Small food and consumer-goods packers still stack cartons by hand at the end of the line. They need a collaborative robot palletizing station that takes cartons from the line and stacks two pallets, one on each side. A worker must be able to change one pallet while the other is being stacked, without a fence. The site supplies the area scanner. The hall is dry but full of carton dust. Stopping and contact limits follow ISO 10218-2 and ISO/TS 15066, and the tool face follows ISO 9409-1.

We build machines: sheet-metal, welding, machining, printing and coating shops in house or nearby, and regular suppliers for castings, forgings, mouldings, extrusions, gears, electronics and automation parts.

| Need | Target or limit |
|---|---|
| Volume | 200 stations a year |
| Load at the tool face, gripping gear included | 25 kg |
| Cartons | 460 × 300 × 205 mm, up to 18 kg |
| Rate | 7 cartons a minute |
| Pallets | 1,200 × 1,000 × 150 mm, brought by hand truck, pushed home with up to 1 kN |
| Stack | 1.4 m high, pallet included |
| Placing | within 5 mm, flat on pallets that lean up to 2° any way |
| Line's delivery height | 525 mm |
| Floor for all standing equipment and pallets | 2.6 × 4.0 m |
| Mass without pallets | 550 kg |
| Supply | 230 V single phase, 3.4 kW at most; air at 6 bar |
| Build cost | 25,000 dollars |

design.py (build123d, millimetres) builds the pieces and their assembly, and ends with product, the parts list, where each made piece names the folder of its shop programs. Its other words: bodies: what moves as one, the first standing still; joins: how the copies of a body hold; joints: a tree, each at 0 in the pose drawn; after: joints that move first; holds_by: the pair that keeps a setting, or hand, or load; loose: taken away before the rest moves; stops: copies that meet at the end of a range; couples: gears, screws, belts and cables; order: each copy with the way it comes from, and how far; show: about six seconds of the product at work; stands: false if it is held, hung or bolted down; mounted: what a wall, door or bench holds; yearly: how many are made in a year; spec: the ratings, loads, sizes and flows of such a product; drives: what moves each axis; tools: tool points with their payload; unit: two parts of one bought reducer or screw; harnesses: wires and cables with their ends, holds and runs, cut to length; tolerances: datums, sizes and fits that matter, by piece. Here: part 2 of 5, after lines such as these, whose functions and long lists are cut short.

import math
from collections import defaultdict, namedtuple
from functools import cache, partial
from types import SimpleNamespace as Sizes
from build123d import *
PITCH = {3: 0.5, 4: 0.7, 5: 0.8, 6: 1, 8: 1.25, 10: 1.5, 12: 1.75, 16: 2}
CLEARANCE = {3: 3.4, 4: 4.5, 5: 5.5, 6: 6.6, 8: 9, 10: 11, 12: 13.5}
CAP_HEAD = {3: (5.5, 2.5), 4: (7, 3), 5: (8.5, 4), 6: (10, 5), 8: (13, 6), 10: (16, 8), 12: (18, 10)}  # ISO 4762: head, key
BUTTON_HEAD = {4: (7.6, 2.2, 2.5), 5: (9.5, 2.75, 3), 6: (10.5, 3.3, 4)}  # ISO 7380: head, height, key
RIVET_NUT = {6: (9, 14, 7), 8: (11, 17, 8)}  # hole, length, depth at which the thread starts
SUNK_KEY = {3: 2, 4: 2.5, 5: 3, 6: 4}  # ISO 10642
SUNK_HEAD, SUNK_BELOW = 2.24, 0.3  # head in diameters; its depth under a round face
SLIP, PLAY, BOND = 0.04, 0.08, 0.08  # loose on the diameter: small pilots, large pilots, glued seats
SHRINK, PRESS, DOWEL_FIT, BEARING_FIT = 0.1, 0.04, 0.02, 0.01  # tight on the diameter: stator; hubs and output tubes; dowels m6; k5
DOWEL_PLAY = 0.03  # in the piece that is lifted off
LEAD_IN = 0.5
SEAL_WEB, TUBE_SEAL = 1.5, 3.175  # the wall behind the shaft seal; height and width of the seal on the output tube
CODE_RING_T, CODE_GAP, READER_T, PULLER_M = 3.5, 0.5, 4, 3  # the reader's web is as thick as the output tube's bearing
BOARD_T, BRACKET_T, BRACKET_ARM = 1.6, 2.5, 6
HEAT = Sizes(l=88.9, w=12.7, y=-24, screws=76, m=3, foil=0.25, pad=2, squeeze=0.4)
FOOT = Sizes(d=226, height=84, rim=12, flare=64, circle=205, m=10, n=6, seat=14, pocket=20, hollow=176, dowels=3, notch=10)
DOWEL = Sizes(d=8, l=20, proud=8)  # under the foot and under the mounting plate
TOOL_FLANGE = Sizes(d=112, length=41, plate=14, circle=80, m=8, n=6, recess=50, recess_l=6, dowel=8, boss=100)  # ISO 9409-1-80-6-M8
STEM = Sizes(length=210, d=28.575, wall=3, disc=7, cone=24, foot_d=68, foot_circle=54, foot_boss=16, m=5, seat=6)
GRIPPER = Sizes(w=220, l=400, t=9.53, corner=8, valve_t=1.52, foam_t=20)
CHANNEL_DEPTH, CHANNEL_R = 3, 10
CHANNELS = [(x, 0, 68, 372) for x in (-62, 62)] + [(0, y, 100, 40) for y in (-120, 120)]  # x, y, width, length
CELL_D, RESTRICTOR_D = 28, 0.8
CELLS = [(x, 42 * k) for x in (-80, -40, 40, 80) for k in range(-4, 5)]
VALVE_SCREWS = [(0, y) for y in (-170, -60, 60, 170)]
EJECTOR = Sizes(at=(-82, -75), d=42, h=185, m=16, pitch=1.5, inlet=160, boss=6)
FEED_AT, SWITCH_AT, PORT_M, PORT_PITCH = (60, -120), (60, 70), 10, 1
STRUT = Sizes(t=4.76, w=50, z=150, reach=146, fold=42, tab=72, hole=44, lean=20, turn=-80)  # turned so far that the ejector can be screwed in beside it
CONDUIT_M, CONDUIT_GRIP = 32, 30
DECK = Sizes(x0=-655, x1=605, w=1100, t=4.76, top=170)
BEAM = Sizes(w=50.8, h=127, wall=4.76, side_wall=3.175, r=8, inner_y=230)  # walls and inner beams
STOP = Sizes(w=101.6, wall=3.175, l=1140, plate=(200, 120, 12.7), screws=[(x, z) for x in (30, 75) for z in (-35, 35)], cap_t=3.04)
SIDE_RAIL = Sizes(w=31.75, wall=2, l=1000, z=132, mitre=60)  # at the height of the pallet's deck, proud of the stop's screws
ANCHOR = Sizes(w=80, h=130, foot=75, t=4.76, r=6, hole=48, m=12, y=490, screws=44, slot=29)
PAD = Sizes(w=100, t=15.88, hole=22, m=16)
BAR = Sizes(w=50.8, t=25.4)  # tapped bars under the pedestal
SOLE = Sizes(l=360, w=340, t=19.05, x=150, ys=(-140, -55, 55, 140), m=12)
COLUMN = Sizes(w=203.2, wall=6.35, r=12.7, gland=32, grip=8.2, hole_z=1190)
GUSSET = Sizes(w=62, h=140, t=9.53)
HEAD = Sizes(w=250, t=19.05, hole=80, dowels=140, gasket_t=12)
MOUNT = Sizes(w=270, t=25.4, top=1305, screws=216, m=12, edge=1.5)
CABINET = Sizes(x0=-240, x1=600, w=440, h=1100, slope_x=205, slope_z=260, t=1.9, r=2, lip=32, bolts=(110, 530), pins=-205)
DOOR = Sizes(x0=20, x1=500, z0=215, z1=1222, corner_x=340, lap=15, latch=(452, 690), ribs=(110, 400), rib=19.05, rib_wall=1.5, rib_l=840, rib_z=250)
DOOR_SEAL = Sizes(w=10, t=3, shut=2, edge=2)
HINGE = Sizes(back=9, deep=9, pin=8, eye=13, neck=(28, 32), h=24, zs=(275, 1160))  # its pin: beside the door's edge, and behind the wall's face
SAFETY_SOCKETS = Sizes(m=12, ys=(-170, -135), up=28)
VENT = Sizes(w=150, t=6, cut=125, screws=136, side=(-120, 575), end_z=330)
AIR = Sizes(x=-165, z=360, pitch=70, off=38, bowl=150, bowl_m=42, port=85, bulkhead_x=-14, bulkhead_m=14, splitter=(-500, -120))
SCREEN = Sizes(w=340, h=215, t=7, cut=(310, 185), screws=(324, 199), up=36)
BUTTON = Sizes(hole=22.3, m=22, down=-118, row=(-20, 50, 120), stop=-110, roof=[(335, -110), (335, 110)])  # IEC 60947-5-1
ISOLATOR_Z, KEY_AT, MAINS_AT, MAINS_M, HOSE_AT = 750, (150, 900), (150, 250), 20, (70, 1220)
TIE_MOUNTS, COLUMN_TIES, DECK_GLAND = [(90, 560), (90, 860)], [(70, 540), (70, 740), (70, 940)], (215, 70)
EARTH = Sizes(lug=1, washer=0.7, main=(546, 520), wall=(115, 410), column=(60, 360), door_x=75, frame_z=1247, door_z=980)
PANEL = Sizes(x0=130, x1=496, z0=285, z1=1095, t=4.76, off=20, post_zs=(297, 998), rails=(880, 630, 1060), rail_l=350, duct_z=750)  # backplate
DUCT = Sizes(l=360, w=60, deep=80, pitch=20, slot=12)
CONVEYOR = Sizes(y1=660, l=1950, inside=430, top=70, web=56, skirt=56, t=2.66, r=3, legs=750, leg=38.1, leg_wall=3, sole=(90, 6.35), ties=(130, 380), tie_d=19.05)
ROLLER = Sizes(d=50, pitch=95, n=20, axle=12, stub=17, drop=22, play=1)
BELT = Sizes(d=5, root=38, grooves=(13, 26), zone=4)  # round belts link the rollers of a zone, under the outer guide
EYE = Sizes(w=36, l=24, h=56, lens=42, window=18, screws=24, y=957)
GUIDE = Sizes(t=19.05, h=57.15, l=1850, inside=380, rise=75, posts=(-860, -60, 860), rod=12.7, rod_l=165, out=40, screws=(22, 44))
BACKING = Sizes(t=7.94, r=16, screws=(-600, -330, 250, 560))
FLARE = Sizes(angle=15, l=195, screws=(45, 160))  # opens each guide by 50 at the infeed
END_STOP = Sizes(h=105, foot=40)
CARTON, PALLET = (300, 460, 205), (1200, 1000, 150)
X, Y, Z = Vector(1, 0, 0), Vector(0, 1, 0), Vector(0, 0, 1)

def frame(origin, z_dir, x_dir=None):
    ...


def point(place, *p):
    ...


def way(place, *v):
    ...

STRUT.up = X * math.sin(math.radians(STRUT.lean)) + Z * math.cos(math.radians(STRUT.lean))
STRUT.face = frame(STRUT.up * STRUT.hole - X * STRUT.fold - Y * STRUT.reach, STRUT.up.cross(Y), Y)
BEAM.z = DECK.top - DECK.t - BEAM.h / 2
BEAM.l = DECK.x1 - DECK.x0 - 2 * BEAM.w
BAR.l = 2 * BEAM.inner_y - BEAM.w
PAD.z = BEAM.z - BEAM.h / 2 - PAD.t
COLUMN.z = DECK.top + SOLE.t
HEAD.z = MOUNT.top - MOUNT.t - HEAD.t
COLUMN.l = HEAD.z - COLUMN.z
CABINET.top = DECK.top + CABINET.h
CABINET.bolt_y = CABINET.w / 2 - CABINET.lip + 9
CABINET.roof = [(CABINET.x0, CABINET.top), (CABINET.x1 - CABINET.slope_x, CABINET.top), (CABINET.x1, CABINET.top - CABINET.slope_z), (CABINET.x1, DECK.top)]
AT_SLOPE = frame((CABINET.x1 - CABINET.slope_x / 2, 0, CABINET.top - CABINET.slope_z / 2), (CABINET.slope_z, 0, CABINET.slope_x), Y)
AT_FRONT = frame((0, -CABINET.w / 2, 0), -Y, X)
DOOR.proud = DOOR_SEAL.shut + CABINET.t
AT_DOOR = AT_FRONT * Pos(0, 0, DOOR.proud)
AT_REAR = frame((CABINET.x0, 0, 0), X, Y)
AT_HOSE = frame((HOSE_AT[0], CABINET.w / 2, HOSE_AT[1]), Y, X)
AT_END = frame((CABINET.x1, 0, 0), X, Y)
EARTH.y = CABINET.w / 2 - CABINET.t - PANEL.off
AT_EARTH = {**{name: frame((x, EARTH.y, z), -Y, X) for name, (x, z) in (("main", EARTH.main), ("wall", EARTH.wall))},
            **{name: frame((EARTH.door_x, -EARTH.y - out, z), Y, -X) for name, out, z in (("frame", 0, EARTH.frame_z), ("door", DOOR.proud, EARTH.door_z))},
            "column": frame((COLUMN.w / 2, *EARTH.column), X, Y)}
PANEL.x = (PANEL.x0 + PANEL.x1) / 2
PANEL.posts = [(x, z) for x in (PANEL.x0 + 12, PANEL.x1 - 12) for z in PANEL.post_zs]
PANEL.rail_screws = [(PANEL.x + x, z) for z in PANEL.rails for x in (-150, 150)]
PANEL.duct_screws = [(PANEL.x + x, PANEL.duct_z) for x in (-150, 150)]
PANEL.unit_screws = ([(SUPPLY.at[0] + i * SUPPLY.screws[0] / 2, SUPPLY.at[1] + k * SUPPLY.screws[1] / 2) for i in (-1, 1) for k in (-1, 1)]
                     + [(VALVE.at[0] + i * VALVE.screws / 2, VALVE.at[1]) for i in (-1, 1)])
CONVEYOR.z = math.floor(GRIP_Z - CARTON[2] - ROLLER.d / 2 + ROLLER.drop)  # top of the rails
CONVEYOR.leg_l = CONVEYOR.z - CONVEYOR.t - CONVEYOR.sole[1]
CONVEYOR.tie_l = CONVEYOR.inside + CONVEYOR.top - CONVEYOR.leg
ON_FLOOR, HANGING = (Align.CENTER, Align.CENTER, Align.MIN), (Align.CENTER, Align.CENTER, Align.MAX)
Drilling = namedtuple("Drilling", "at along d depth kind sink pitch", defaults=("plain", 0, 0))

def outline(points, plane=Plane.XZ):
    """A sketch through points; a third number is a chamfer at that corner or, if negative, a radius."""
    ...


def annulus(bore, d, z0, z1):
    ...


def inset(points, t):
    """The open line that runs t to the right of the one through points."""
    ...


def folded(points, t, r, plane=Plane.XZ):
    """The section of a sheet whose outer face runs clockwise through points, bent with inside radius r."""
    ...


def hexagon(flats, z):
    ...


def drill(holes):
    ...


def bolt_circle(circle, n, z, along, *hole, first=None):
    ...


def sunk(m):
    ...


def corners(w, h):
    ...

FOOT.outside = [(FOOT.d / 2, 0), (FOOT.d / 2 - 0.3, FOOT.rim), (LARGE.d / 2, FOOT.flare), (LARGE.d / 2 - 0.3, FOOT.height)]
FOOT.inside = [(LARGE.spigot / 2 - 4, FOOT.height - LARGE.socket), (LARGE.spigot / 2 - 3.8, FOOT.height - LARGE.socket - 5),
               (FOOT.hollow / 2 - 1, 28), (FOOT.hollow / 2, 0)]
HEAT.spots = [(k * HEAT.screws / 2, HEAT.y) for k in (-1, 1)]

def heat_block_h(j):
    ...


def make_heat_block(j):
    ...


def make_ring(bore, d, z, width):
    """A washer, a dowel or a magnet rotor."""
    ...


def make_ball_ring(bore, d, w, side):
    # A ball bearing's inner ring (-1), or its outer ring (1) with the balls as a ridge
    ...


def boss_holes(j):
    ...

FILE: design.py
def make_flexspline(j):
    r, boss, z = j.cup / 2, j.race_bore / 2 - 0.5, j.z_cup + 3
    with BuildPart() as cup:
        revolve(outline([(j.nose / 2, j.z_cup), (boss, j.z_cup), (boss, z), (r, z, -2), (r, j.z_carrier), (r - 1, j.z_carrier), (r - 1, z + 1, -1), (boss, z + 1),
                         (boss, j.z_cup + j.boss), (j.nose / 2, j.z_cup + j.boss)]), Axis.Z)
        drill(boss_holes(j))
    return cup.part


def flatted_bore(j, z):
    with BuildSketch(Plane.XY.offset(z)) as sketch:
        Circle(j.hub_seat / 2)
        with Locations((0, j.hub_seat - j.flat + SLIP)):
            Rectangle(j.hub_seat, j.hub_seat, mode=Mode.SUBTRACT)
    return sketch.sketch


def make_wave_generator(j):
    r, hub = j.cup / 2 - 1.2, j.hub_seat / 2 + 5
    with BuildPart() as wave:
        revolve(outline([(0, j.z_wave), (r, j.z_wave, 1), (r, j.z_carrier - 1), (0.8 * r, j.z_carrier - 1), (0.8 * r, j.z_carrier - 4), (hub, j.z_carrier - 4),
                         (hub, j.z_carrier), (0, j.z_carrier)]), Axis.Z)
        extrude(flatted_bore(j, j.z_wave), j.wave, mode=Mode.SUBTRACT)
        revolve(annulus(j.tube_stock + 2 * TUBE_SEAL, 2 * hub, j.z_wave - TUBE_SEAL - 1, j.z_wave), Axis.Z)  # the seat of the seal on the output tube
    return wave.part


def make_stator(j):
    with BuildPart() as stator:
        revolve(annulus(j.air_gap + 1, j.motor, j.z_stack, j.z_leads), Axis.Z)
        revolve(annulus(j.air_gap + 4, j.motor - 6, j.z_stator, j.z_leads + j.winding), Axis.Z)
    return stator.part


def reader_holes(j):
    return bolt_circle(j.brake_circle, 3, j.z_encoder, -Z, j.post_m, 3 * j.post_m, "tap", first=30)


def make_brake(j):
    with BuildPart() as brake:
        revolve(annulus(j.hub_seat + 9, j.brake_d, j.z_brake, j.z_encoder), Axis.Z)
        revolve(annulus(j.hub_seat, j.brake_circle - 8, j.z_brake + 2, j.z_brake + 5), Axis.Z, mode=Mode.SUBTRACT)
        drill(bolt_circle(j.brake_circle, 3, j.z_brake, Z, CLEARANCE[j.post_m], j.brake_l, first=90) + reader_holes(j))
    return brake.part


def make_brake_disc(j):
    with BuildPart() as disc:
        revolve(annulus(0, j.hub_seat + 6, j.z_brake, j.z_motor_ring), Axis.Z)
        revolve(annulus(0, j.brake_circle - 9, j.z_brake + 2.2, j.z_brake + 4.8), Axis.Z)
        extrude(flatted_bore(j, j.z_brake), j.z_motor_ring - j.z_brake, mode=Mode.SUBTRACT)
    return disc.part


def make_encoder_reader(j):
    """One read head on each face: the motor's ring lies under it, the output's above. The output tube's bearing floats in its bore and turns at the
    joint's speed only. The reader centres itself on that bearing, within the 0.2 of its holes, before its screws are tightened."""
    with BuildPart() as reader:
        revolve(annulus(j.code_d + 3, j.brake_d, j.z_encoder, j.z_reader), Axis.Z)
        revolve(annulus(j.tube_ball_d, j.brake_d, j.z_reader, j.z_reader + READER_T), Axis.Z)
        for d, first in ((CLEARANCE[j.post_m], 30), (10, 90)):  # its own screws, and room for the brake's
            drill(bolt_circle(j.brake_circle, 3, j.z_encoder, Z, d, j.z_output_ring - j.z_encoder, first=first))
    return reader.part


def make_standoff(m, length, stud):
    with BuildPart() as standoff:
        extrude(hexagon(CAP_HEAD[m][0], 0), length)
        Cylinder(m / 2, stud, align=HANGING)
        drill([Drilling(Z * length, -Z, m, 3 * m)])
    return standoff.part


# ---------------------------------------------------------------- gripper
HUB_HOLES = (bolt_circle(TOOL_FLANGE.circle, TOOL_FLANGE.n, 0, Z, CLEARANCE[TOOL_FLANGE.m], STEM.disc)
             + bolt_circle(TOOL_FLANGE.circle, 1, 0, Z, TOOL_FLANGE.dowel + 0.03, STEM.disc, "ream", first=0))
STEM_HOLES = bolt_circle(STEM.foot_circle, 4, 0, Z, STEM.m, STEM.disc, "tap")
STEM.bore = STEM.d - 2 * STEM.wall
STEM.tube_l = STEM.length - STEM.cone - STEM.foot_boss + 2 * STEM.seat


def make_stem_hub():
    """Mates with the tool flange, ISO 9409-1-80-6-M8; z runs down from that face."""
    pilot, r, seat = (TOOL_FLANGE.recess - SLIP) / 2, TOOL_FLANGE.boss / 2, STEM.d / 2 + 0.1
    with BuildPart() as hub:
        revolve(outline([(pilot - 4, -4), (pilot, -4, LEAD_IN), (pilot, 0), (r, 0), (r, STEM.disc, LEAD_IN), (pilot + 2, STEM.disc), (seat + 3, STEM.cone),
                         (seat, STEM.cone, LEAD_IN), (seat, STEM.cone - STEM.seat), (STEM.bore / 2, STEM.cone - STEM.seat), (STEM.bore / 2, STEM.cone / 2)]), Axis.Z)
        drill(HUB_HOLES)
    return hub.part


def make_stem_tube():
    return make_ring(STEM.bore, STEM.d, 0, STEM.tube_l)


def make_stem_foot():
    seat = STEM.d / 2 + 0.1
    with BuildPart() as foot:
        revolve(outline([(STEM.bore / 2, 0), (STEM.foot_d / 2, 0), (STEM.foot_d / 2, STEM.disc, LEAD_IN), (seat + 3, STEM.disc, -2), (seat + 3, STEM.foot_boss),
                         (seat, STEM.foot_boss, LEAD_IN), (seat, STEM.foot_boss - STEM.seat), (STEM.bore / 2, STEM.foot_boss - STEM.seat)]), Axis.Z)
        drill(STEM_HOLES)
    return foot.part


GRIPPER_HOLES = (bolt_circle(STEM.foot_circle, 4, -GRIPPER.t, Z, CLEARANCE[STEM.m], GRIPPER.t, "plain", sunk(STEM.m))
                 + [Drilling(Vector(x, y, -GRIPPER.t), Z, 4, GRIPPER.t, "tap") for x, y in VALVE_SCREWS]
                 + [Drilling(Vector(*at, CHANNEL_DEPTH - GRIPPER.t), Z, m, GRIPPER.t - CHANNEL_DEPTH, "tap", 0, pitch)
                    for at, m, pitch in ((EJECTOR.at, EJECTOR.m, EJECTOR.pitch), (FEED_AT, PORT_M, PORT_PITCH), (SWITCH_AT, PORT_M, PORT_PITCH))])


def plate(w, l, t, r, holes=(), z=0):
    """A laser-cut blank with round corners; holes: (diameter, places)."""
    with BuildPart() as blank:
        with BuildSketch(Plane.XY.offset(z)):
            RectangleRounded(w, l, r)
            for d, places in holes:
                with Locations(*places):
                    Circle(d / 2, mode=Mode.SUBTRACT)
        extrude(amount=t)
    return blank.part


def gripper_blank():
    return plate(GRIPPER.w, GRIPPER.l, GRIPPER.t, GRIPPER.corner, z=-GRIPPER.t)


def make_gripper_plate():
    with BuildPart() as top:
        add(gripper_blank())
        with BuildSketch(Plane.XY.offset(-GRIPPER.t)):  # the vacuum chamber
            for x, y, w, l in CHANNELS:
                with Locations((x, y)):
                    RectangleRounded(w, l, CHANNEL_R)
        extrude(amount=CHANNEL_DEPTH, mode=Mode.SUBTRACT)
        drill(GRIPPER_HOLES)
    return top.part


RESTRICTORS = [Drilling(Vector(x, y, GRIPPER.valve_t), -Z, RESTRICTOR_D, GRIPPER.valve_t) for x, y in CELLS]


def valve_blank():
    return plate(GRIPPER.w, GRIPPER.l, GRIPPER.valve_t, GRIPPER.corner, [(CLEARANCE[4], VALVE_SCREWS)])


def make_valve_plate():
    """A restrictor over each cell passes 4.5 l/min at most: with half the cells open, 0.44 bar is left, and the rest hold 490 N."""
    return drilled(valve_blank(), RESTRICTORS)


def make_suction_foam():
    return plate(GRIPPER.w, GRIPPER.l, GRIPPER.foam_t, GRIPPER.corner, [(CELL_D, CELLS), (GRIPPER.foam_t, VALVE_SCREWS)])


def make_hose_strut():
    s, tip = STRUT, STRUT.up * STRUT.tab - X * STRUT.fold
    with BuildPart() as strut:
        extrude(outline([(s.w / 2, s.w / 2, -15), (-s.w / 2, s.w / 2, -15), (-s.w / 2, -s.reach - s.w / 2), (s.w / 2, -s.reach - s.w / 2, -15)], Plane.XY), s.t, dir=Z)
        extrude(folded([(0, 0), (-s.fold, 0), (tip.X, tip.Z)], s.t, 6, Plane.XZ.offset(s.reach)), s.w / 2, both=True)
        fillet([e for e in strut.edges().sort_by(Axis.Z)[-4:] if e.length < s.w / 2], 12)
        Cylinder(STEM.d / 2 + 0.1, 4 * s.t, mode=Mode.SUBTRACT)
        with Locations(STRUT.face):
            Cylinder(CONDUIT_M / 2 + 0.2, 3 * s.t, mode=Mode.SUBTRACT)
    return strut.part


def make_ejector():
    e = EJECTOR
    with BuildPart() as ejector:
        revolve(outline([(5, -6), (e.m / 2, -6), (e.m / 2, 0), (e.d / 2 + 3, 0), (e.d / 2 + 3, 22, 2), (e.d / 2, 22), (e.d / 2, e.h, -4), (8, e.h), (8, e.h - 10),
                         (0, e.h - 10), (0, 20), (5, 20)]), Axis.Z)
        with Locations(frame(Z * e.inlet, -Y)):
            Cylinder(7, e.d / 2 + e.boss, align=ON_FLOOR)
    return ejector.part


def make_port_fitting(d, h):
    """The blow-off hose's fitting or the vacuum switch on the gripper's plate."""
    with BuildPart() as fitting:
        revolve(outline([(2.5, -6), (PORT_M / 2, -6), (PORT_M / 2, 0), (d / 2, 0), (d / 2, h, 1), (0, h), (0, h - 6), (2.5, h - 6)]), Axis.Z)
        extrude(hexagon(d + 1, 0), 7)
        Cylinder(2.5, 16, mode=Mode.SUBTRACT)
    return fitting.part


# ---------------------------------------------------------------- screws, nuts and glands
def make_cap_screw(m, length):
    with BuildPart() as screw:
        revolve(outline([(0, -length), (m / 2, -length), (m / 2, 0), (CAP_HEAD[m][0] / 2, 0), (CAP_HEAD[m][0] / 2, m, m / 10), (0, m)]), Axis.Z)
        extrude(hexagon(CAP_HEAD[m][1], m), -0.55 * m, mode=Mode.SUBTRACT)
    return screw.part


def make_sunk_screw(m, length):
    r = SUNK_HEAD * m / 2
    with BuildPart() as screw:
        revolve(outline([(0, -length), (m / 2, -length), (m / 2, m / 2 - r), (r, 0), (0, 0)]), Axis.Z)
        extrude(hexagon(SUNK_KEY[m], 0), -0.44 * m, mode=Mode.SUBTRACT)
    return screw.part


def make_button_screw(m, length):
    d, h, key = BUTTON_HEAD[m]
    with BuildPart() as screw:
        revolve(outline([(0, -length), (m / 2, -length), (m / 2, 0), (d / 2, 0), (d / 2, h, -0.85 * h), (0, h)]), Axis.Z)
        extrude(hexagon(key, h), -0.6 * h, mode=Mode.SUBTRACT)
    return screw.part


def make_nut(m, flats, h):
    with BuildPart() as nut:
        extrude(hexagon(flats, 0), h)
        Hole(m / 2)
    return nut.part


def make_rivet_nut(m):
    d, length, plain = RIVET_NUT[m]
    with BuildPart() as nut:
        revolve(outline([(m / 2 + 0.1, 0), (d / 2, 0), (d / 2, -length), (m / 2, -length), (m / 2, -plain), (m / 2 + 0.1, -plain)]), Axis.Z)
    return nut.part


def make_gland(m, grip, h, stud):
    """A cable gland or conduit fitting on z = 0, which closes on a diameter of grip."""
    d = max(m + 3, grip + 7)
    with BuildPart() as gland:
        revolve(outline([(0, -stud), (m / 2, -stud), (m / 2, 0), (d / 2, 0), (d / 2, h, -2), (0, h)]), Axis.Z)
        extrude(hexagon(d + 1, 0), 5)
        Hole(min(grip, m - 5) / 2)
        drill([Drilling(Z * h, -Z, grip, h - 5)])
    return gland.part


# ---------------------------------------------------------------- base and pedestal
def box_section(w, h, wall, r, length, holes=()):
    with BuildPart() as tube:
        with BuildSketch():
            RectangleRounded(w, h, r)
            RectangleRounded(w - 2 * wall, h - 2 * wall, r - wall, mode=Mode.SUBTRACT)
        extrude(amount=length)
        if holes:
            drill(holes)
    return tube.part


def drilled(blank, holes):
    with BuildPart() as piece:
        add(blank)
        drill(holes)
    return piece.part


def tapped(places, m, t, pitch=0):
    return [Drilling(Vector(x, y, t), -Z, m, t, "tap", 0, pitch) for x, y in places]


DECK.x = (DECK.x0 + DECK.x1) / 2
SOLE.bolts = [(k * SOLE.x, y) for k in (-1, 1) for y in SOLE.ys]
CABINET.feet = [(x, k * CABINET.bolt_y) for k in (-1, 1) for x in CABINET.bolts]
CABINET.pilots = [(CABINET.pins, k * CABINET.bolt_y) for k in (-1, 1)]
AIR.screws = [(AIR.splitter[0] + x, AIR.splitter[1]) for x in (-10, 10)]
DECK_HOLES = tapped([(x - DECK.x, y) for x, y in AIR.screws], 4, DECK.t)
STOP.x = DECK.x0 + STOP.plate[0] / 2
BAR_HOLES = [Drilling(Vector(0, BAR.t / 2, BAR.l / 2 + y), -Y, SOLE.m, BAR.t, "tap") for y in SOLE.ys]
PAD_HOLES = tapped([(PAD.hole, PAD.hole)], PAD.m, PAD.t)
COLUMN_HOLES = [Drilling(Vector(COLUMN.w / 2, 0, COLUMN.hole_z - COLUMN.z), -X, COLUMN.gland, COLUMN.wall, "tap", 0, 1.5),
                Drilling(AT_EARTH["column"].position - Z * COLUMN.z, -X, 6, COLUMN.wall, "tap")]
HEAD_HOLES = tapped(corners(MOUNT.screws, MOUNT.screws), MOUNT.m, HEAD.t)
HEAD_DOWELS = bolt_circle(HEAD.dowels, 2, HEAD.t, -Z, DOWEL.d - DOWEL_FIT, HEAD.t, "ream")
FOOT_DOWELS = bolt_circle(FOOT.circle, FOOT.dowels, MOUNT.t, -Z, DOWEL.d - DOWEL_FIT, MOUNT.t, "ream", first=0)
MOUNT_HOLES = (bolt_circle(FOOT.circle, FOOT.n, MOUNT.t, -Z, FOOT.m, MOUNT.t, "tap") + FOOT_DOWELS
               + bolt_circle(HEAD.dowels, 2, MOUNT.t, -Z, DOWEL.d + DOWEL_PLAY, MOUNT.t, "ream")
               + [Drilling(Vector(x, y, MOUNT.t), -Z, *hole) for hole in ((CLEARANCE[MOUNT.m], MOUNT.t), (20, MOUNT.m + 0.5, "flat"))
                  for x, y in corners(MOUNT.screws, MOUNT.screws)])


def deck_blank():
    holes = ((CLEARANCE[SOLE.m], SOLE.bolts), (RIVET_NUT[6][0], CABINET.feet + CABINET.pilots), (MAINS_M + 0.4, [DECK_GLAND]))
    return plate(DECK.x1 - DECK.x0, DECK.w, DECK.t, 4, [(d, [(x - DECK.x, y) for x, y in places]) for d, places in holes])


def make_deck():
    return drilled(deck_blank(), DECK_HOLES)


BEAM_VENT = [Drilling(Vector(-BEAM.w / 2, 0, BEAM.l / 4), X, 6, BEAM.wall)]  # lets the air out in welding
SIDE_BEAM_HOLES = [Drilling(Vector(BEAM.w / 2, z, STOP.x + x - DECK.x0 - BEAM.w), -X, RIVET_NUT[8][0], BEAM.wall) for x, z in STOP.screws] + BEAM_VENT
END_BEAM_HOLES = [Drilling(Vector(BEAM.w / 2, 0, DECK.w / 2 + y + u), -X, RIVET_NUT[8][0], BEAM.wall) for y, u in corners(2 * ANCHOR.y, ANCHOR.screws)]


def make_end_beam():
    return box_section(BEAM.w, BEAM.h, BEAM.wall, BEAM.r, DECK.w, END_BEAM_HOLES)


def make_side_beam():
    return box_section(BEAM.w, BEAM.h, BEAM.side_wall, BEAM.r, BEAM.l, SIDE_BEAM_HOLES)


def make_inner_beam():
    return box_section(BEAM.w, BEAM.h, BEAM.wall, BEAM.r, BEAM.l, BEAM_VENT)


def make_beam_plug():
    with BuildPart() as plug:
        add(plate(BEAM.w, BEAM.h, 4, BEAM.r))
        add(plate(BEAM.w - 2 * BEAM.wall + SLIP, BEAM.h - 2 * BEAM.wall + SLIP, 14, BEAM.r - BEAM.wall, z=-14))
    return plug.part


def make_tapped_bar():
    with BuildPart() as bar:
        Box(BAR.w, BAR.t, BAR.l, align=ON_FLOOR)
        drill(BAR_HOLES)
    return bar.part


def pad_blank():
    return plate(PAD.w, PAD.w, PAD.t, 8)


def make_foot_pad():
    return drilled(pad_blank(), PAD_HOLES)


STOP_VENT = [Drilling(Vector(0, -BEAM.h / 2, STOP.l / 2), Y, 6, STOP.wall)]


def make_pallet_stop():
    return box_section(STOP.w, BEAM.h, STOP.wall, BEAM.r, STOP.l, STOP_VENT)


def make_stop_flange():
    return plate(*STOP.plate, 6, [(CLEARANCE[8], STOP.screws)])


def make_stop_cap():
    return plate(STOP.w, BEAM.h, STOP.cap_t, BEAM.r)


def make_side_rail():
    """x runs outward from the side beam; the mitred end leads the pallet in."""
    s, run = SIDE_RAIL, SIDE_RAIL.w * math.tan(math.radians(SIDE_RAIL.mitre))
    with BuildPart() as rail:
        add(box_section(s.w, s.w, s.wall, 2 * s.wall, s.l))
        split(bisect_by=Plane(Pos(0, 0, s.l - run / 2) * Rot(0, s.mitre, 0)), keep=Keep.BOTTOM)
    return rail.part


def make_anchor_bracket():
    """x runs outward from the end beam. Its slots let it down on the floor once the base is level; the anchor's hole lies open from above."""
    a = ANCHOR
    with BuildPart() as bracket:
        extrude(folded([(a.foot, 0), (0, 0), (0, a.h)], a.t, a.r), a.w / 2, both=True)
        with BuildSketch(Plane.YZ):
            with Locations(*((k * a.screws / 2, BEAM.z) for k in (-1, 1))):
                SlotOverall(a.slot, CLEARANCE[8], rotation=90)
        extrude(amount=a.t, mode=Mode.SUBTRACT)
        drill([Drilling(X * a.hole, Z, CLEARANCE[a.m], a.t)])
    return bracket.part


def make_levelling_foot():
    with BuildPart() as foot:
        revolve(outline([(0, 0), (50, 0), (50, 5), (24, 5), (14, 12), (PAD.m / 2, 12), (PAD.m / 2, 82, 1), (0, 82)]), Axis.Z)
        drill(bolt_circle(74, 2, 0, Z, CLEARANCE[10], 5))
    return foot.part


def make_pedestal_sole():
    return plate(SOLE.l, SOLE.w, SOLE.t, 15, [(CLEARANCE[SOLE.m] + 0.5, SOLE.bolts), (COLUMN.w - 60, [(0, 0)])])


def make_column():
    return box_section(COLUMN.w, COLUMN.w, COLUMN.wall, COLUMN.r, COLUMN.l, COLUMN_HOLES)


def make_gusset():
    with BuildPart() as gusset:
        extrude(outline([(0, 0, 12), (GUSSET.w, 0), (GUSSET.w, 12), (12, GUSSET.h), (0, GUSSET.h)], Plane.XY), GUSSET.t / 2, both=True)
    return gusset.part


def head_blank():
    return plate(HEAD.w, HEAD.w, HEAD.t, 8, [(HEAD.hole, [(0, 0)])])


def make_pedestal_head():
    return drilled(head_blank(), HEAD_HOLES + HEAD_DOWELS)


def make_roof_gasket():
    """Hugs the pedestal's head; the mounting plate presses it on the cabinet's roof."""
    with BuildPart() as gasket:
        add(plate(MOUNT.w, MOUNT.w, HEAD.gasket_t, 4))
        add(plate(HEAD.w, HEAD.w, HEAD.gasket_t, 8), mode=Mode.SUBTRACT)
    return gasket.part


def make_mounting_plate():
    with BuildPart() as mount:
        Box(MOUNT.w, MOUNT.w, MOUNT.t, align=ON_FLOOR)
        chamfer(mount.edges().group_by(Axis.Z)[-1], MOUNT.edge)
        Hole(HEAD.hole / 2)
        drill(MOUNT_HOLES)
    return mount.part


# ---------------------------------------------------------------- cabinet
def door_outline(within, place):
    """The door's edge, or a line within it; its corner is cut off along the cabinet's slope."""
    knee = DOOR.z1 - (DOOR.x1 - DOOR.corner_x) * CABINET.slope_z / CABINET.slope_x
    edge = [(DOOR.x0, DOOR.z0), (DOOR.x0, DOOR.z1), (DOOR.corner_x, DOOR.z1), (DOOR.x1, knee), (DOOR.x1, DOOR.z0)]
    return outline([(*p, -3) for p in inset(edge[-1:] + edge + edge[:1], within)[1:-1]], Plane(place))


def side_wall(side):
    """A long wall with its foot folded inward; side is -1 at the door and 1 opposite."""
    c, y = CABINET, side * CABINET.w / 2
    low = DECK.top + c.r + c.t + 10
    foot = [(y, low), (y, DECK.top), (y - side * c.lip, DECK.top)][::side]
    with BuildPart() as wall:
        extrude(outline([(c.x0, low), c.roof[0], *((*p, -c.r - c.t) for p in c.roof[1:3]), (c.x1, low)], Plane.XZ.offset(-y)), c.t, dir=Y * -side)
        extrude(folded(foot, c.t, c.r, Plane.YZ.offset(c.x0)), c.x1 - c.x0, dir=X)
        drill([Drilling(Vector(x, side * c.bolt_y, DECK.top), Z, d, c.t) for xs, d in ((c.bolts, 7), ([c.pins], CAP_HEAD[6][0] + 0.6)) for x in xs])
    return wall.part


def cut_outs(place, holes, windows=()):
    """Round holes (diameter, places) and windows (middle, width, height) on a wall."""
    with BuildSketch(Plane(place)) as sketch:
        for d, places in holes:
            with Locations(*places):
                Circle(d / 2)
        for at, w, h in windows:
            with Locations(at):
                RectangleRounded(w, h, 2)
    return sketch.sketch


def around(at, w, h):
    return [(at[0] + u, at[1] + v) for u, v in corners(w, h)]


AIR.mounts = [(AIR.x + k * AIR.pitch / 2, AIR.z) for k in (-1, 1)]


def make_door_wall():
    with BuildPart() as wall:
        add(side_wall(-1))
        extrude(door_outline(DOOR.lap, AT_FRONT), CABINET.t, dir=Y, mode=Mode.SUBTRACT)
        extrude(cut_outs(AT_FRONT, [(CLEARANCE[4], around(VENT.side, VENT.screws, VENT.screws)), (CLEARANCE[6], AIR.mounts),
                                    (AIR.bulkhead_m + 0.3, [(AIR.bulkhead_x, AIR.z)])], [(VENT.side, VENT.cut, VENT.cut)]), -CABINET.t, mode=Mode.SUBTRACT)
    return wall.part


def make_back_wall():
    return drilled(side_wall(1), [Drilling(AT_HOSE.position, -Y, CONDUIT_M + 0.4, CABINET.t)])


def foot_notches():
    """Where an end wall passes over the long walls' feet."""
    return [((k * CABINET.w / 2, DECK.top), 2 * CABINET.lip + 2, 10) for k in (-1, 1)]


SAFETY_SOCKETS.spots = [(y, DECK.top + SAFETY_SOCKETS.up) for y in SAFETY_SOCKETS.ys]


def make_end_wall():
    c = CABINET
    with BuildPart() as wall:
        with BuildSketch(Plane(AT_REAR)):
            with Locations((0, DECK.top)):
                Rectangle(c.w - 2 * c.t, c.h - c.t, align=(Align.CENTER, Align.MIN))
        extrude(amount=c.t)
        extrude(cut_outs(AT_REAR, [(SAFETY_SOCKETS.m + 0.3, SAFETY_SOCKETS.spots)], foot_notches()), c.t, mode=Mode.SUBTRACT)
    return wall.part


def make_hood():
    """Roof, operator's slope and operator's end wall in one sheet."""
    c = CABINET
    with BuildPart() as hood:
        extrude(folded(c.roof, c.t, c.r), c.w / 2 - c.t, both=True)
        extrude(cut_outs(Pos(0, 0, c.top), [(BUTTON.hole, BUTTON.roof)], [((0, 0), HEAD.w + 8, HEAD.w + 8)]), -c.t, mode=Mode.SUBTRACT)
        # Screen, buttons, isolator, key switch, fan and mains entry
        extrude(cut_outs(AT_SLOPE, [(BUTTON.hole, [(u, BUTTON.down) for u in (BUTTON.stop, *BUTTON.row)]), (CLEARANCE[4], around((0, SCREEN.up), *SCREEN.screws))],
                         [((0, SCREEN.up), *SCREEN.cut)]), -c.t, mode=Mode.SUBTRACT)
        extrude(cut_outs(AT_END, [(BUTTON.hole, [(0, ISOLATOR_Z), KEY_AT]), (MAINS_M + 0.4, [MAINS_AT]), (CLEARANCE[4], around((0, VENT.end_z), VENT.screws, VENT.screws))],
                         [((0, VENT.end_z), VENT.cut, VENT.cut), *foot_notches()]), -c.t, mode=Mode.SUBTRACT)
    return hood.part


def make_door():
    with BuildPart() as door:
        extrude(door_outline(0, AT_DOOR), CABINET.t, dir=Y)
        extrude(cut_outs(AT_DOOR, [(BUTTON.hole, [DOOR.latch])]), -CABINET.t, mode=Mode.SUBTRACT)
    return door.part


def make_door_gasket():
    s, back = DOOR_SEAL, AT_FRONT * Pos(0, 0, DOOR_SEAL.shut)
    with BuildPart() as gasket:
        extrude(door_outline(s.edge, back), s.t, dir=Y)
        extrude(door_outline(s.edge + s.w, back), s.t, dir=Y, mode=Mode.SUBTRACT)
    return gasket.part


def make_door_rib():
    return box_section(DOOR.rib, DOOR.rib, DOOR.rib_wall, 2 * DOOR.rib_wall, DOOR.rib_l)


def make_hinge_pin():
    """The frame's half of a concealed weld-on hinge, with its pin down z."""
    h, r = HINGE, HINGE.deep - CABINET.t
    with BuildPart() as half:
        with Locations((0, 0, h.h / 2 + 0.1)):
            Box(30, 2 * r, 16, align=ON_FLOOR)
            Cylinder(h.pin / 2 - 0.05, h.h, align=HANGING)
    return half.part

def make_hinge_eye():
    """The door's half: a swan neck that swings through the opening."""
    h = HINGE
    inner, outer = h.neck
    with BuildPart() as half:
        with BuildSketch():
            Circle(outer)
            Circle(inner, mode=Mode.SUBTRACT)
            with Locations((-h.eye / 2, -h.deep - DOOR_SEAL.shut)):
                Rectangle(2 * outer, 2 * outer, align=Align.MIN, mode=Mode.INTERSECT)
            with Locations((-h.eye / 2, 0)):
                Rectangle(outer - inner, inner + 1, align=Align.MIN)
            Circle(h.eye / 2)
            Circle(h.pin / 2, mode=Mode.SUBTRACT)
        extrude(amount=h.h / 2, both=True)
    return half.part


LATCH_GRIP, CAM_T = round(DOOR.proud + CABINET.t + DOOR.rib + 0.05, 1), 3


def make_latch_body():
    with BuildPart() as body:
        revolve(outline([(5, 0.1 - LATCH_GRIP), (BUTTON.m / 2, 0.1 - LATCH_GRIP), (BUTTON.m / 2, 0), (14, 0), (14, 4, 1), (5, 4)]), Axis.Z)
    return body.part


def make_latch_handle():
    with BuildPart() as handle:
        with BuildSketch(Plane.XY.offset(4.1)):
            SlotOverall(86, 18, rotation=90)
        extrude(amount=12)
        fillet(handle.edges().group_by(Axis.Z)[-1], 3)
        with Locations(handle.faces().sort_by(Axis.Z)[-1].center()):  # the keyway
            Box(2, 8, 8, align=HANGING, mode=Mode.SUBTRACT)
        revolve(annulus(0, 9.9, -LATCH_GRIP, 4.1), Axis.Z)
        with Locations((0, 0, -LATCH_GRIP)):
            Box(6.9, 6.9, CAM_T, align=HANGING)
        drill([Drilling(Z * (-LATCH_GRIP - CAM_T), Z, 4, 10)])
    return handle.part


def make_latch_cam():
    """Its tip bears behind the door's stop."""
    with BuildPart() as cam:
        extrude(outline([(-10, -9, -4), (DOOR.x1 - DOOR.latch[0], -9, -4), (DOOR.x1 - DOOR.latch[0], 9, -4), (-10, 9, -4)], Plane.XY.offset(-LATCH_GRIP)), CAM_T, dir=-Z)
        Box(7, 7, 3 * LATCH_GRIP, mode=Mode.SUBTRACT)
    return cam.part


PANEL_HOLES = [Drilling(Vector(x, z, 0), -Z, 4, PANEL.t, "tap") for x, z in PANEL.rail_screws + PANEL.duct_screws + PANEL.unit_screws]


def backplate_blank():
    with BuildPart() as blank:
        extrude(outline([(PANEL.x0, PANEL.z0, -4), (PANEL.x1, PANEL.z0, -4), (PANEL.x1, PANEL.z1, -4), (PANEL.x0, PANEL.z1, -4)], Plane.XY), PANEL.t, dir=-Z)
        extrude(cut_outs(Pos(), [(7, PANEL.posts)]), -PANEL.t, mode=Mode.SUBTRACT)
    return blank.part


def make_backplate():
    return drilled(backplate_blank(), PANEL_HOLES)


# ---------------------------------------------------------------- bought units of the cabinet: each lies on z = 0 and faces +z
def bezel_holes(w, h, t):
    return [Drilling(Vector(x, y, 0), Z, 4, t - 0.7, "tap") for x, y in corners(w, h)]


def make_vent(deep):
    """A louvred filter; with depth, a filter fan."""
    with BuildPart() as vent:
        add(plate(VENT.w, VENT.w, VENT.t, 5))
        add(plate(VENT.cut - 1, VENT.cut - 1, deep, 3, z=-deep))
        with Locations((0, 0, -2)):
            Cylinder(VENT.cut / 2 - 4, deep, align=HANGING, mode=Mode.SUBTRACT)
        with GridLocations(0, 8, 1, 14):
            Box(VENT.cut - 10, 2.5, 22, rotation=(35, 0, 0), mode=Mode.SUBTRACT)
        drill(bezel_holes(VENT.screws, VENT.screws, VENT.t))
    return vent.part


def make_touchscreen():
    with BuildPart() as screen:
        add(plate(SCREEN.w, SCREEN.h, SCREEN.t, 12))
        add(plate(SCREEN.cut[0] - 1, SCREEN.cut[1] - 1, 36, 3, z=-36))
        with Locations((0, 0, SCREEN.t)):
            Box(294, 166, 1, mode=Mode.SUBTRACT)
        drill(bezel_holes(*SCREEN.screws, SCREEN.t))
    return screen.part


def make_button(d, h):
    """A panel button with a head d across and h high."""
    r = BUTTON.m / 2
    with BuildPart() as button:
        revolve(outline([(0, -40), (r - 1, -40), (r - 1, -14), (r, -14), (r, 0), (15, 0), (15, 5, 1), (9, 5), (9, 0.6 * h), (d / 2, 0.6 * h), (d / 2, h, -0.3 * h), (0, h)]), Axis.Z)
    return button.part


def make_safety_socket():
    """With its cap screwed on."""
    r = SAFETY_SOCKETS.m / 2
    with BuildPart() as socket:
        revolve(outline([(0, -12), (r, -12), (r, 0), (r + 2, 0), (r + 2, 3), (r + 1, 3), (r + 1, 12, 1), (0, 12)]), Axis.Z)
    return socket.part


def make_isolator_knob():
    with BuildPart() as knob:
        add(plate(66, 66, 6, 6))
        Cylinder(25, 16, align=ON_FLOOR)
        add(plate(14, 58, 34, 5))
        Cylinder(BUTTON.m / 2, 14, align=HANGING)
    return knob.part


def make_isolator():
    with BuildPart() as switch:
        Box(54, 64, 56, align=HANGING)
        drill([Drilling(Vector(), -Z, BUTTON.m, 14)])
    return switch.part


AIR_HOLES = [Drilling(Vector(k * AIR.pitch / 2, 0, 0), Z, 6, 12, "tap") for k in (-1, 1)]
BOWL_PORTS = [Drilling(Vector(k * AIR.pitch / 2, -23, AIR.off), Y, AIR.bowl_m, 10, "tap", 0, 2) for k in (-1, 1)]
GAUGE_PORT = [Drilling(Vector(0, -14, AIR.off + 28), -Z, PORT_M, 10, "tap", 0, PORT_PITCH)]


def make_air_unit():
    """Heads of the filter-regulator and the mist separator, with knob and ports G1/4."""
    with BuildPart() as unit:
        Box(AIR.pitch + 30, 30, 14, align=ON_FLOOR)
        with Locations(*((k * AIR.pitch / 2, 0, AIR.off) for k in (-1, 1))):
            Box(56, 46, 54)
        chamfer(unit.edges().filter_by(Axis.Y).group_by(Axis.Z)[-1], 7)
        with Locations((0, 0, AIR.off)):
            Cylinder(9, 2 * AIR.port, rotation=(0, 90, 0))
        with Locations(frame((-AIR.pitch / 2, 23, AIR.off), Y)):
            Cone(24, 17, 20, align=ON_FLOOR)
            Cylinder(18, 50, align=ON_FLOOR)
        with Locations((0, -12, AIR.off)):
            Box(18, 22, 56)
        drill(AIR_HOLES + BOWL_PORTS + GAUGE_PORT)
    return unit.part


def make_air_bowl():
    h = AIR.bowl - 23
    with BuildPart() as bowl:
        revolve(outline([(0, -8), (AIR.bowl_m / 2, -8), (AIR.bowl_m / 2, 0), (26, 0), (26, 14), (24, 14), (23, h - 10, -14), (5, h - 10), (5, h), (0, h)]), Axis.Z)
    return bowl.part


def make_air_gauge():
    with BuildPart() as gauge:
        revolve(outline([(0, -8), (PORT_M / 2, -8), (PORT_M / 2, 0), (19, 0), (19, 14, 1), (16, 14), (16, 13), (0, 13)]), Axis.Z)
    return gauge.part


def make_bulkhead_elbow():
    with BuildPart() as elbow:
        revolve(outline([(0, -20), (AIR.bulkhead_m / 2, -20), (AIR.bulkhead_m / 2, 0), (8, 0), (8, AIR.off + 9, -4), (0, AIR.off + 9)]), Axis.Z)
        extrude(hexagon(19, 0), 5)
        with Locations(frame(Z * AIR.off, -X)):
            Cylinder(7, 18, align=ON_FLOOR)
    return elbow.part


def make_air_splitter():
    return plate(60, 40, 20, 8, [(CLEARANCE[4], [(x - AIR.splitter[0], 0) for x, _ in AIR.screws])])


def make_rail():
    """Top-hat rail, EN 60715 TH35-7.5."""
    half = [(13.5, 0), (13.5, 6.5), (17.5, 6.5), (17.5, 7.5), (12.5, 7.5), (12.5, 1)]
    with BuildPart() as rail:
        extrude(outline(half + [(-u, v) for u, v in half[::-1]], Plane.YZ), PANEL.rail_l / 2, both=True)
        drill([Drilling(Vector(x - PANEL.x, 0, 0), Z, CLEARANCE[4], 1) for x, _ in PANEL.rail_screws[:2]])
    return rail.part


def make_rail_unit(w, h, deep):
    """A case whose sprung claws hook behind the rail's lips."""
    half = [(17.6, 7.5), (17.6, 6.4), (17, 6.4), (17.8, 4), (h / 2, 4), (h / 2, deep - 14), (h / 4, deep - 14), (h / 4, deep)]
    with BuildPart() as unit:
        extrude(outline(half + [(-u, v) for u, v in half[::-1]], Plane.YZ), w / 2, both=True)
    return unit.part


def make_duct():
    with BuildPart() as duct:
        Box(DUCT.l, DUCT.w, DUCT.deep, align=ON_FLOOR)
        with Locations((0, 0, 2)):
            Box(DUCT.l, DUCT.w - 4, DUCT.deep, align=ON_FLOOR, mode=Mode.SUBTRACT)
        with Locations(*((x - PANEL.x, 0, 10) for x in range(PANEL.x0 + DUCT.pitch, PANEL.x1 - DUCT.pitch, DUCT.pitch))):
            Box(DUCT.slot, DUCT.w, DUCT.deep, align=ON_FLOOR, mode=Mode.SUBTRACT)
        drill([Drilling(Vector(x - PANEL.x, 0, 0), Z, CLEARANCE[4], 2) for x, _ in PANEL.duct_screws])
    return duct.part


def make_lugged_unit(w, h, deep, lugs):
    """The power supply or the valve, with a lug for each screw."""
    with BuildPart() as unit:
        add(plate(w, h, deep, 2))
        with Locations(*lugs):
            Box(18, 18, 2, align=ON_FLOOR)
            Hole(CLEARANCE[4] / 2)
    return unit.part


def make_tie_mount():
    with BuildPart() as mount:
        add(plate(28, 28, 2, 3))
        Box(12, 10, 7, align=ON_FLOOR)
        with Locations((0, 0, 2)):
            Box(6, 10, 3, align=ON_FLOOR, mode=Mode.SUBTRACT)
    return mount.part


# ---------------------------------------------------------------- conveyor
ROLLER.ys = [(k - (ROLLER.n - 1) / 2) * ROLLER.pitch for k in range(ROLLER.n)]
END_STOP.y = CONVEYOR.l / 2 - 15
END_STOP.x = (CONVEYOR.inside + CONVEYOR.top) / 2
RAIL_HOLES = ([Drilling(Vector(CONVEYOR.top, y, -z), -X, CLEARANCE[6], CONVEYOR.t) for y in sorted({k * y for k in (-1, 1) for y in GUIDE.posts}) for z in GUIDE.screws]
              + [Drilling(Vector(CONVEYOR.top / 2, k * END_STOP.y, 0), -Z, CLEARANCE[6], CONVEYOR.t) for k in (-1, 1)]
              + [Drilling(Vector(0, y, -ROLLER.drop), X, ROLLER.axle + 0.3, CONVEYOR.t) for y in ROLLER.ys])
EYE_HOLES = [Drilling(Vector(k * EYE.screws / 2, EYE.y, CONVEYOR.t), Z, 4, 9) for k in (-1, 1)]
LEG_HOLES = [Drilling(Vector(CONVEYOR.leg / 2, 0, z), -X, CLEARANCE[8], CONVEYOR.leg) for z in CONVEYOR.ties]
TIE_HOLES = [Drilling(Z * z, along, 8, 22, "blind tap") for z, along in ((0, Z), (CONVEYOR.tie_l, -Z))]
GUIDE_HOLES, FLARE_HOLES = ([Drilling(Vector(-GUIDE.t / 2, 0, z), X, CLEARANCE[6], GUIDE.t, "plain", sunk(6)) for z in zs]
                            for zs in ([GUIDE.l / 2 + y for y in GUIDE.posts + BACKING.screws], [-z for z in FLARE.screws]))
AT_FLARE = Rot(0, -FLARE.angle, 0)  # from the guide's infeed end
BACKING_HOLES = [Drilling(point(place, h.at + X * GUIDE.t), way(place, X), 6, BACKING.t, "tap")
                 for place, holes in ((Pos(), GUIDE_HOLES[len(GUIDE.posts):]), (AT_FLARE, FLARE_HOLES)) for h in holes]
ROD_HOLES = [Drilling(Vector(), Z, 6, 16, "blind tap")]


def make_conveyor_rail():
    """x runs outward from the rollers' ends; the top is z = 0."""
    c = CONVEYOR
    with BuildPart() as rail:
        extrude(folded([(0, -c.web), (0, 0), (c.top, 0), (c.top, -c.skirt)], c.t, c.r), c.l / 2, both=True)
        drill(RAIL_HOLES)
    return rail.part


def make_conveyor_leg():
    return box_section(CONVEYOR.leg, CONVEYOR.leg, CONVEYOR.leg_wall, 2 * CONVEYOR.leg_wall, CONVEYOR.leg_l, LEG_HOLES)


def make_leg_sole():
    w, t = CONVEYOR.sole
    return plate(w, w, t, 8, [(CLEARANCE[8], [(k * 32, k * 32) for k in (-1, 1)])])


def round_bar(d, length, holes):
    with BuildPart() as bar:
        Cylinder(d / 2, length, align=ON_FLOOR)
        drill(holes)
    return bar.part


def make_tie_bar():
    return round_bar(CONVEYOR.tie_d, CONVEYOR.tie_l, TIE_HOLES)


def make_guide_rod():
    return round_bar(GUIDE.rod, GUIDE.rod_l, ROD_HOLES)


def make_guide(length, holes):
    """x runs outward, z from the mitre between guide and lead-in; the lead-in's length is negative."""
    side = math.copysign(1, length)
    mitre = side * GUIDE.t / 2 * math.tan(math.radians(FLARE.angle / 2))
    with BuildPart() as guide:
        extrude(outline([(-GUIDE.t / 2, -mitre), (GUIDE.t / 2, mitre), (GUIDE.t / 2, length), (-GUIDE.t / 2, length)]), GUIDE.h / 2, both=True)
        drill(holes)
    return guide.part


def backing_blank():
    x, tip = GUIDE.t / 2, point(AT_FLARE, GUIDE.t / 2, 0, -FLARE.l)
    with BuildPart() as backing:
        extrude(folded([(tip.X, tip.Z), (x, x * math.tan(math.radians(FLARE.angle / 2))), (x, GUIDE.l)], BACKING.t, BACKING.r), GUIDE.h / 2, both=True)
        drill([Drilling(h.at + X * GUIDE.t, X, h.d, BACKING.t) for h in GUIDE_HOLES[:len(GUIDE.posts)]])
    return backing.part


def make_guide_backing():
    return drilled(backing_blank(), BACKING_HOLES)


def make_end_stop():
    c, y = CONVEYOR, CONVEYOR.l / 2 - END_STOP.foot
    with BuildPart() as stop:
        extrude(folded([(c.l / 2, 0), (y, 0), (y, END_STOP.h)], c.t, c.r, Plane.YZ), c.inside / 2 + c.top - 10, both=True)
        drill([Drilling(Vector(k * END_STOP.x, END_STOP.y, 0), Z, 7, c.t) for k in (-1, 1)] + [Drilling(h.at, -Z, CLEARANCE[h.d], c.t) for h in EYE_HOLES]
              + [Drilling(Vector(0, y, EYE.lens), Y, EYE.window, c.t)])
    return stop.part


def make_photocell():
    with BuildPart() as cell:
        with Locations((0, EYE.y, CONVEYOR.t)):
            add(plate(EYE.w, EYE.l, EYE.h, 3))
        with Locations(frame((0, EYE.y - EYE.l / 2, EYE.lens), -Y)):
            Cylinder(EYE.window / 2 - 1, 4, align=ON_FLOOR)
        drill(EYE_HOLES)
    return cell.part


BELT.zs = [groove - CONVEYOR.inside / 2 for groove in BELT.grooves]


def make_roller(play):
    """play is the share of the end play at +z; the axle's end at -z is sprung, so that one roller comes out by itself."""
    half, r = CONVEYOR.inside / 2, ROLLER.d / 2

    def end(side, gap):
        return [(u, side * z, *edge) for u, z, *edge in ((r, half - 5, 2), (10, half - 5), (10, half - gap), (ROLLER.axle / 2, half - gap),
                                                         (ROLLER.axle / 2, half + ROLLER.stub, 1), (0, half + ROLLER.stub))]

    with BuildPart() as roller:
        revolve(outline(end(1, play) + end(-1, ROLLER.play - play)[::-1]), Axis.Z)
        with BuildSketch(Plane.XZ):
            with Locations(*((r, z) for z in BELT.zs)):
                SlotOverall(ROLLER.d - BELT.root, BELT.d + 1)
        revolve(axis=Axis.Z, mode=Mode.SUBTRACT)
    return roller.part


def make_round_belt():
    """Drawn stretched, as it lies in the grooves of two rollers."""
    r, half = (BELT.root + BELT.d) / 2 - 0.1, ROLLER.pitch / 2
    with BuildPart() as belt:
        with BuildLine() as path:
            for k in (-1, 1):
                Line((k * r, -k * half), (k * r, k * half))
                ThreePointArc((k * r, k * half), (0, k * (half + r)), (-k * r, k * half))
        with BuildSketch(Plane((r, 0, 0), X, Y)):
            Circle(BELT.d / 2)
        sweep(path=path.wire())
    return belt.part


def make_guide_bracket():
    """x runs outward from the rail's skirt; the rail's top is z = 0."""
    g = GUIDE
    with BuildPart() as bracket:
        extrude(outline([(0, -56), (12, -56), (g.out + 15, 0), (g.out + 15, 25), (g.out - 15, 25), (0, -5)]), 17, both=True)
        with Locations((g.out, 0, 25)):
            Cylinder(14, g.rise, align=ON_FLOOR)
        drill([Drilling(Vector(0, 0, g.rise), X, g.rod + 0.1, 2 * g.out), Drilling(Vector(g.out, 0, g.rise + 25), -Z, 8, 25)])
        drill([Drilling(Vector(x, 0, -z), X, d, 2 * g.out) for z in g.screws for x, d in ((0, CLEARANCE[6]), (10, 12))])
    return bracket.part


def make_star_knob():
    with BuildPart() as knob:
        revolve(outline([(0, 0), (4, 0), (4, 24), (10, 24), (10, 40), (21, 46), (21, 58, -3), (0, 58)]), Axis.Z)
        with PolarLocations(24, 6, 30):
            Cylinder(7, 60, align=ON_FLOOR, mode=Mode.SUBTRACT)
    return knob.part


def make_carton():
    with BuildPart() as carton:
        Box(*CARTON, align=HANGING)
        with Locations((0, 0, -3)):
            Box(*(side - 6 for side in CARTON), align=HANGING, mode=Mode.SUBTRACT)
    return carton.part


def make_pallet():
    l, w, h = PALLET
    with BuildPart() as pallet:
        add(plate(l, w, h, 30))
        with Locations((0, 0, 20)):
            with GridLocations(0.44 * l, 0, 2, 1):
                Box(0.3 * l, w, h - 55, align=ON_FLOOR, mode=Mode.SUBTRACT)
        with GridLocations(0, 0.44 * w, 1, 2):
            Box(l, 0.3 * w, h - 35, align=ON_FLOOR, mode=Mode.SUBTRACT)
    return pallet.part


# ---------------------------------------------------------------- list of pieces, their places, joins and order
PIECES, MAKERS, TIES, PLACES, BODIES, JOINS = {}, {}, {}, defaultdict(list), defaultdict(list, station=[]), []
WHITE, BLACK, GREY = "#e4e4e0 paint", "#161618 paint", "#b4b6b8 paint"
ALUMINIUM, CAST, STEEL, SHEET, STAINLESS = "aluminium 6061-T6", "aluminium A356", "mild steel S235", "steel DC01", "stainless steel 304"
# Screws in the arm and the gripper are class 12.9 or A2-70, set with threadlocker; air fittings take thread sealant
# Those of the output flanges are all 12.9. The radial ones clamp the links, and are tightened crosswise: M6 to 11 N m, M5 to 7 N m
SCREW_KINDS = {"Cap": ("ISO4762", make_cap_screw), "Sunk": ("ISO10642", make_sunk_screw), "Button": ("ISO7380", make_button_screw)}


def made(name, material, finish, maker, *sizes):
    PIECES[name], MAKERS[name] = {"folder": name.lower().replace(" ", "_").replace("-", "_"), "material": material, "finish": finish}, partial(maker, *sizes)
    return name


def bought(name, sold_as, finish, maker, *sizes, **facts):
    PIECES[name], MAKERS[name] = {"bought": sold_as, "finish": finish, **facts}, partial(maker, *sizes)
    return name


def screw(kind, m, length, finish=None):
    standard, maker = SCREW_KINDS[kind]
    return bought(f"{kind} screw M{m}x{length}", f"{standard} M{m}x{length}", finish or ("blackened steel" if kind == "Cap" else "stainless steel"), maker, m, length)


def thread(male, d, z0, z1, pitch=None):
    return {"male": male, "d": d, "pitch": pitch or PITCH[d], "from": [0, 0, z0], "to": [0, 0, z1]}


def threads(holes):
    return [{"male": False, "d": h.d, "pitch": h.pitch or PITCH[h.d], "from": h.at, "to": h.at + h.along * h.depth} for h in holes]


def many(name, body, places):
    """Places copies of a piece on a body, and gives their names."""
    names = []
    for place in places:
        PLACES[name].append(place)
        names.append(f"{name}-{len(PLACES[name])}")
    BODIES[body] += names
    return names


def one(name, body, place=Pos()):
    return many(name, body, [place])[0]


def join(how, first, *others):
    JOINS.extend([other, first, how] for other in others)


def put(copies, side=None, travel=0):
    step = {"put": [copies] if isinstance(copies, str) else copies}
    return step if side is None else {**step, "from": side, "travel": travel}


def group(name, steps, side, travel):
    return [{"group": name, "steps": steps}, put("@" + name, side, travel)]


def screws_in(name, body, place, holes, lift=0):
    """A screw in each hole, with its head lift above the hole's mouth."""
    return many(name, body, [place * frame(h.at - h.along * lift, -h.along) for h in holes])


def radial_screws(m, length, body, place, holes):
    """The steps that drive a ring of countersunk screws with heads in the arm's colour, each from its own side."""
    names = screws_in(screw("Sunk", m, length, WHITE), body, place, holes, -SUNK_BELOW)
    return [put(name, way(place, -h.along), length + 5) for name, h in zip(names, holes)]


def locknut(m, pitch):
    return bought(f"Locknut M{m}", f"locknut M{m}x{pitch}", "nickel", make_nut, m, m + 6, 5, material="brass", grams=m / 2, threads=[thread(False, m, 0, 5, pitch)])


def wall_gland(name, grip):
    return bought(name, "cable gland M20x1.5 with strain relief", "black plastic", make_gland, MAINS_M, grip, 24, 10, material="PA6", grams=12,
                  threads=[thread(True, MAINS_M, 0, -10, 1.5)])


def behind(place, t=CABINET.t):
    """The same spot on the other face of a sheet."""
    return place * Pos(0, 0, -t) * Rot(180, 0, 0)


def bolted(kind, m, length, body, places, grip):
    """The steps for screws that pass through a grip and take self-locking nuts."""
    nut = bought(f"Self-locking nut M{m}", f"ISO10511 M{m}", "zinc steel", make_nut, m, CAP_HEAD[m][0], m + 1)
    return [put(many(screw(kind, m, length), body, places), way(places[0], Z), length + 50), put(many(nut, body, [behind(p, grip) for p in places]), way(places[0], -Z), 15)]


def rivet_nuts(m, wall, places):
    name = bought(f"Rivet nut M{m}", f"blind rivet nut M{m}, flush head", "zinc steel", make_rivet_nut, m, material="steel", grams=m - 2,
                  threads=[thread(False, m, -RIVET_NUT[m][2], -RIVET_NUT[m][1])])
    nuts = many(name, "station", places)
    join("crimp", wall, *nuts)
    return put(nuts, way(places[0], Z), 30)


def earth_screw(name, body="station"):
    """A screw with its lock washer, for one ring terminal on a face that is left bare."""
    washer = bought("Earth lock washer", "serrated lock washer DIN 6798 M6", "zinc steel", make_ring, 6.4, 11, EARTH.lug, EARTH.washer, material="spring steel", grams=0.4)
    place = AT_EARTH[name]
    return {"group": f"{name} earth", "steps": [put(one(screw("Button", 6, 12), body, place * Pos(0, 0, EARTH.lug + EARTH.washer))), put(one(washer, body, place), way(place, -Z), 20)]}


def tie_mounts(on, places):
    mounts = many(bought("Tie mount", "self-adhesive cable tie mount 28x28", "white plastic", make_tie_mount, material="PA6", grams=2), "station", places)
    join("glue", on, *mounts)
    TIES[on] = [{"tie": mount, "at": point(place, 0, 0, 12), "along": way(place, X)} for mount, place in zip(mounts, places)]
    return mounts


# Rated torque is the motor's times the ratio times 0.8; the peak is the reducer's, and takes 73, 42 and 18 A. Stretched out with the payload, J2, J3 and J4
# hold 990, 430 and 75 N m; their brakes give 1920, 800 and 240. With the tool turned level, a 21 kg carton asks 110 N m of a wrist.
# The windings give 29, 29 and 28 V at full speed, of the 34 V that a bridge makes from the bus.
# Grams: circular spline, flexspline, wave generator; outer and inner race; stator and rotor; brake and disc; a ball bearing's ring
RATINGS = {
    "Large": Sizes(motor="2.7 kW 8 Nm", brake="12 Nm 20 W", gear=(1650, 750, 800), race=(1550, 1100), rotor=(1750, 420), stop=(850, 130), ring=17,
                   rated=1020, peak=1400, speed=120, amps=53),
    "Middle": Sizes(motor="1.3 kW 4 Nm", brake="5 Nm 14 W", gear=(880, 400, 420), race=(800, 580), rotor=(760, 210), stop=(470, 90), ring=17,
                    rated=510, peak=800, speed=120, amps=27),
    "Small": Sizes(motor="500 W 1 Nm", brake="2 Nm 10 W", gear=(200, 90, 110), race=(450, 270), rotor=(230, 60), stop=(170, 35), ring=11,
                   rated=96, peak=170, speed=234, amps=10)}


def fit_heat_block(j, place, body):
    """The cap's lip is set in heat paste, so that cap and shell shed the bridge's 18 W together."""
    h, back, at = HEAT, way(place, Z), place * Pos(0, HEAT.y, j.z_board + BOARD_T)
    foil = one(bought("Thermal foil", f"insulating thermal pad {h.foil} mm, 3 W/mK, die-cut", "#c08890 rubber", plate, h.l, h.w, h.foil, 1,
                      [(CLEARANCE[h.m], [(x, 0) for x, _ in h.spots])], grams=0.7, material="silicone"), body, at)
    block = one(made(f"{j.size} heat block", ALUMINIUM, "aluminium", make_heat_block, j), body, at * Pos(0, 0, h.foil))
    pad = one(bought("Gap pad", f"self-adhesive thermal gap pad {h.pad} mm, 5 W/mK, die-cut", "#8890a0 rubber", plate, h.l, h.w, h.pad, 1, grams=7, material="silicone"),
              body, at * Pos(0, 0, h.foil + heat_block_h(j)))
    screws = many(screw("Cap", h.m, 8), body, [behind(at * Pos(x, 0), BOARD_T) for x, _ in h.spots])
    join("glue", block, pad)
    return [put(foil, back, 30), put(block, back, 30), put(screws, -back, 20), put(pad, back, 20)]


def fit_ball_bearings(number, sizes, grams, inner_body, outer_body, seats):
    """Gives the inner rings and the outer rings."""
    sold = f"sealed ball bearing {number}-2RS " + "x".join(map(str, sizes))
    return [many(bought(f"Bearing {number} {name} ring", sold, "steel", make_ball_ring, *sizes, side, grams=grams, material="steel"), body, seats)
            for name, side, body in (("inner", -1, inner_body), ("outer", 1, outer_body))]
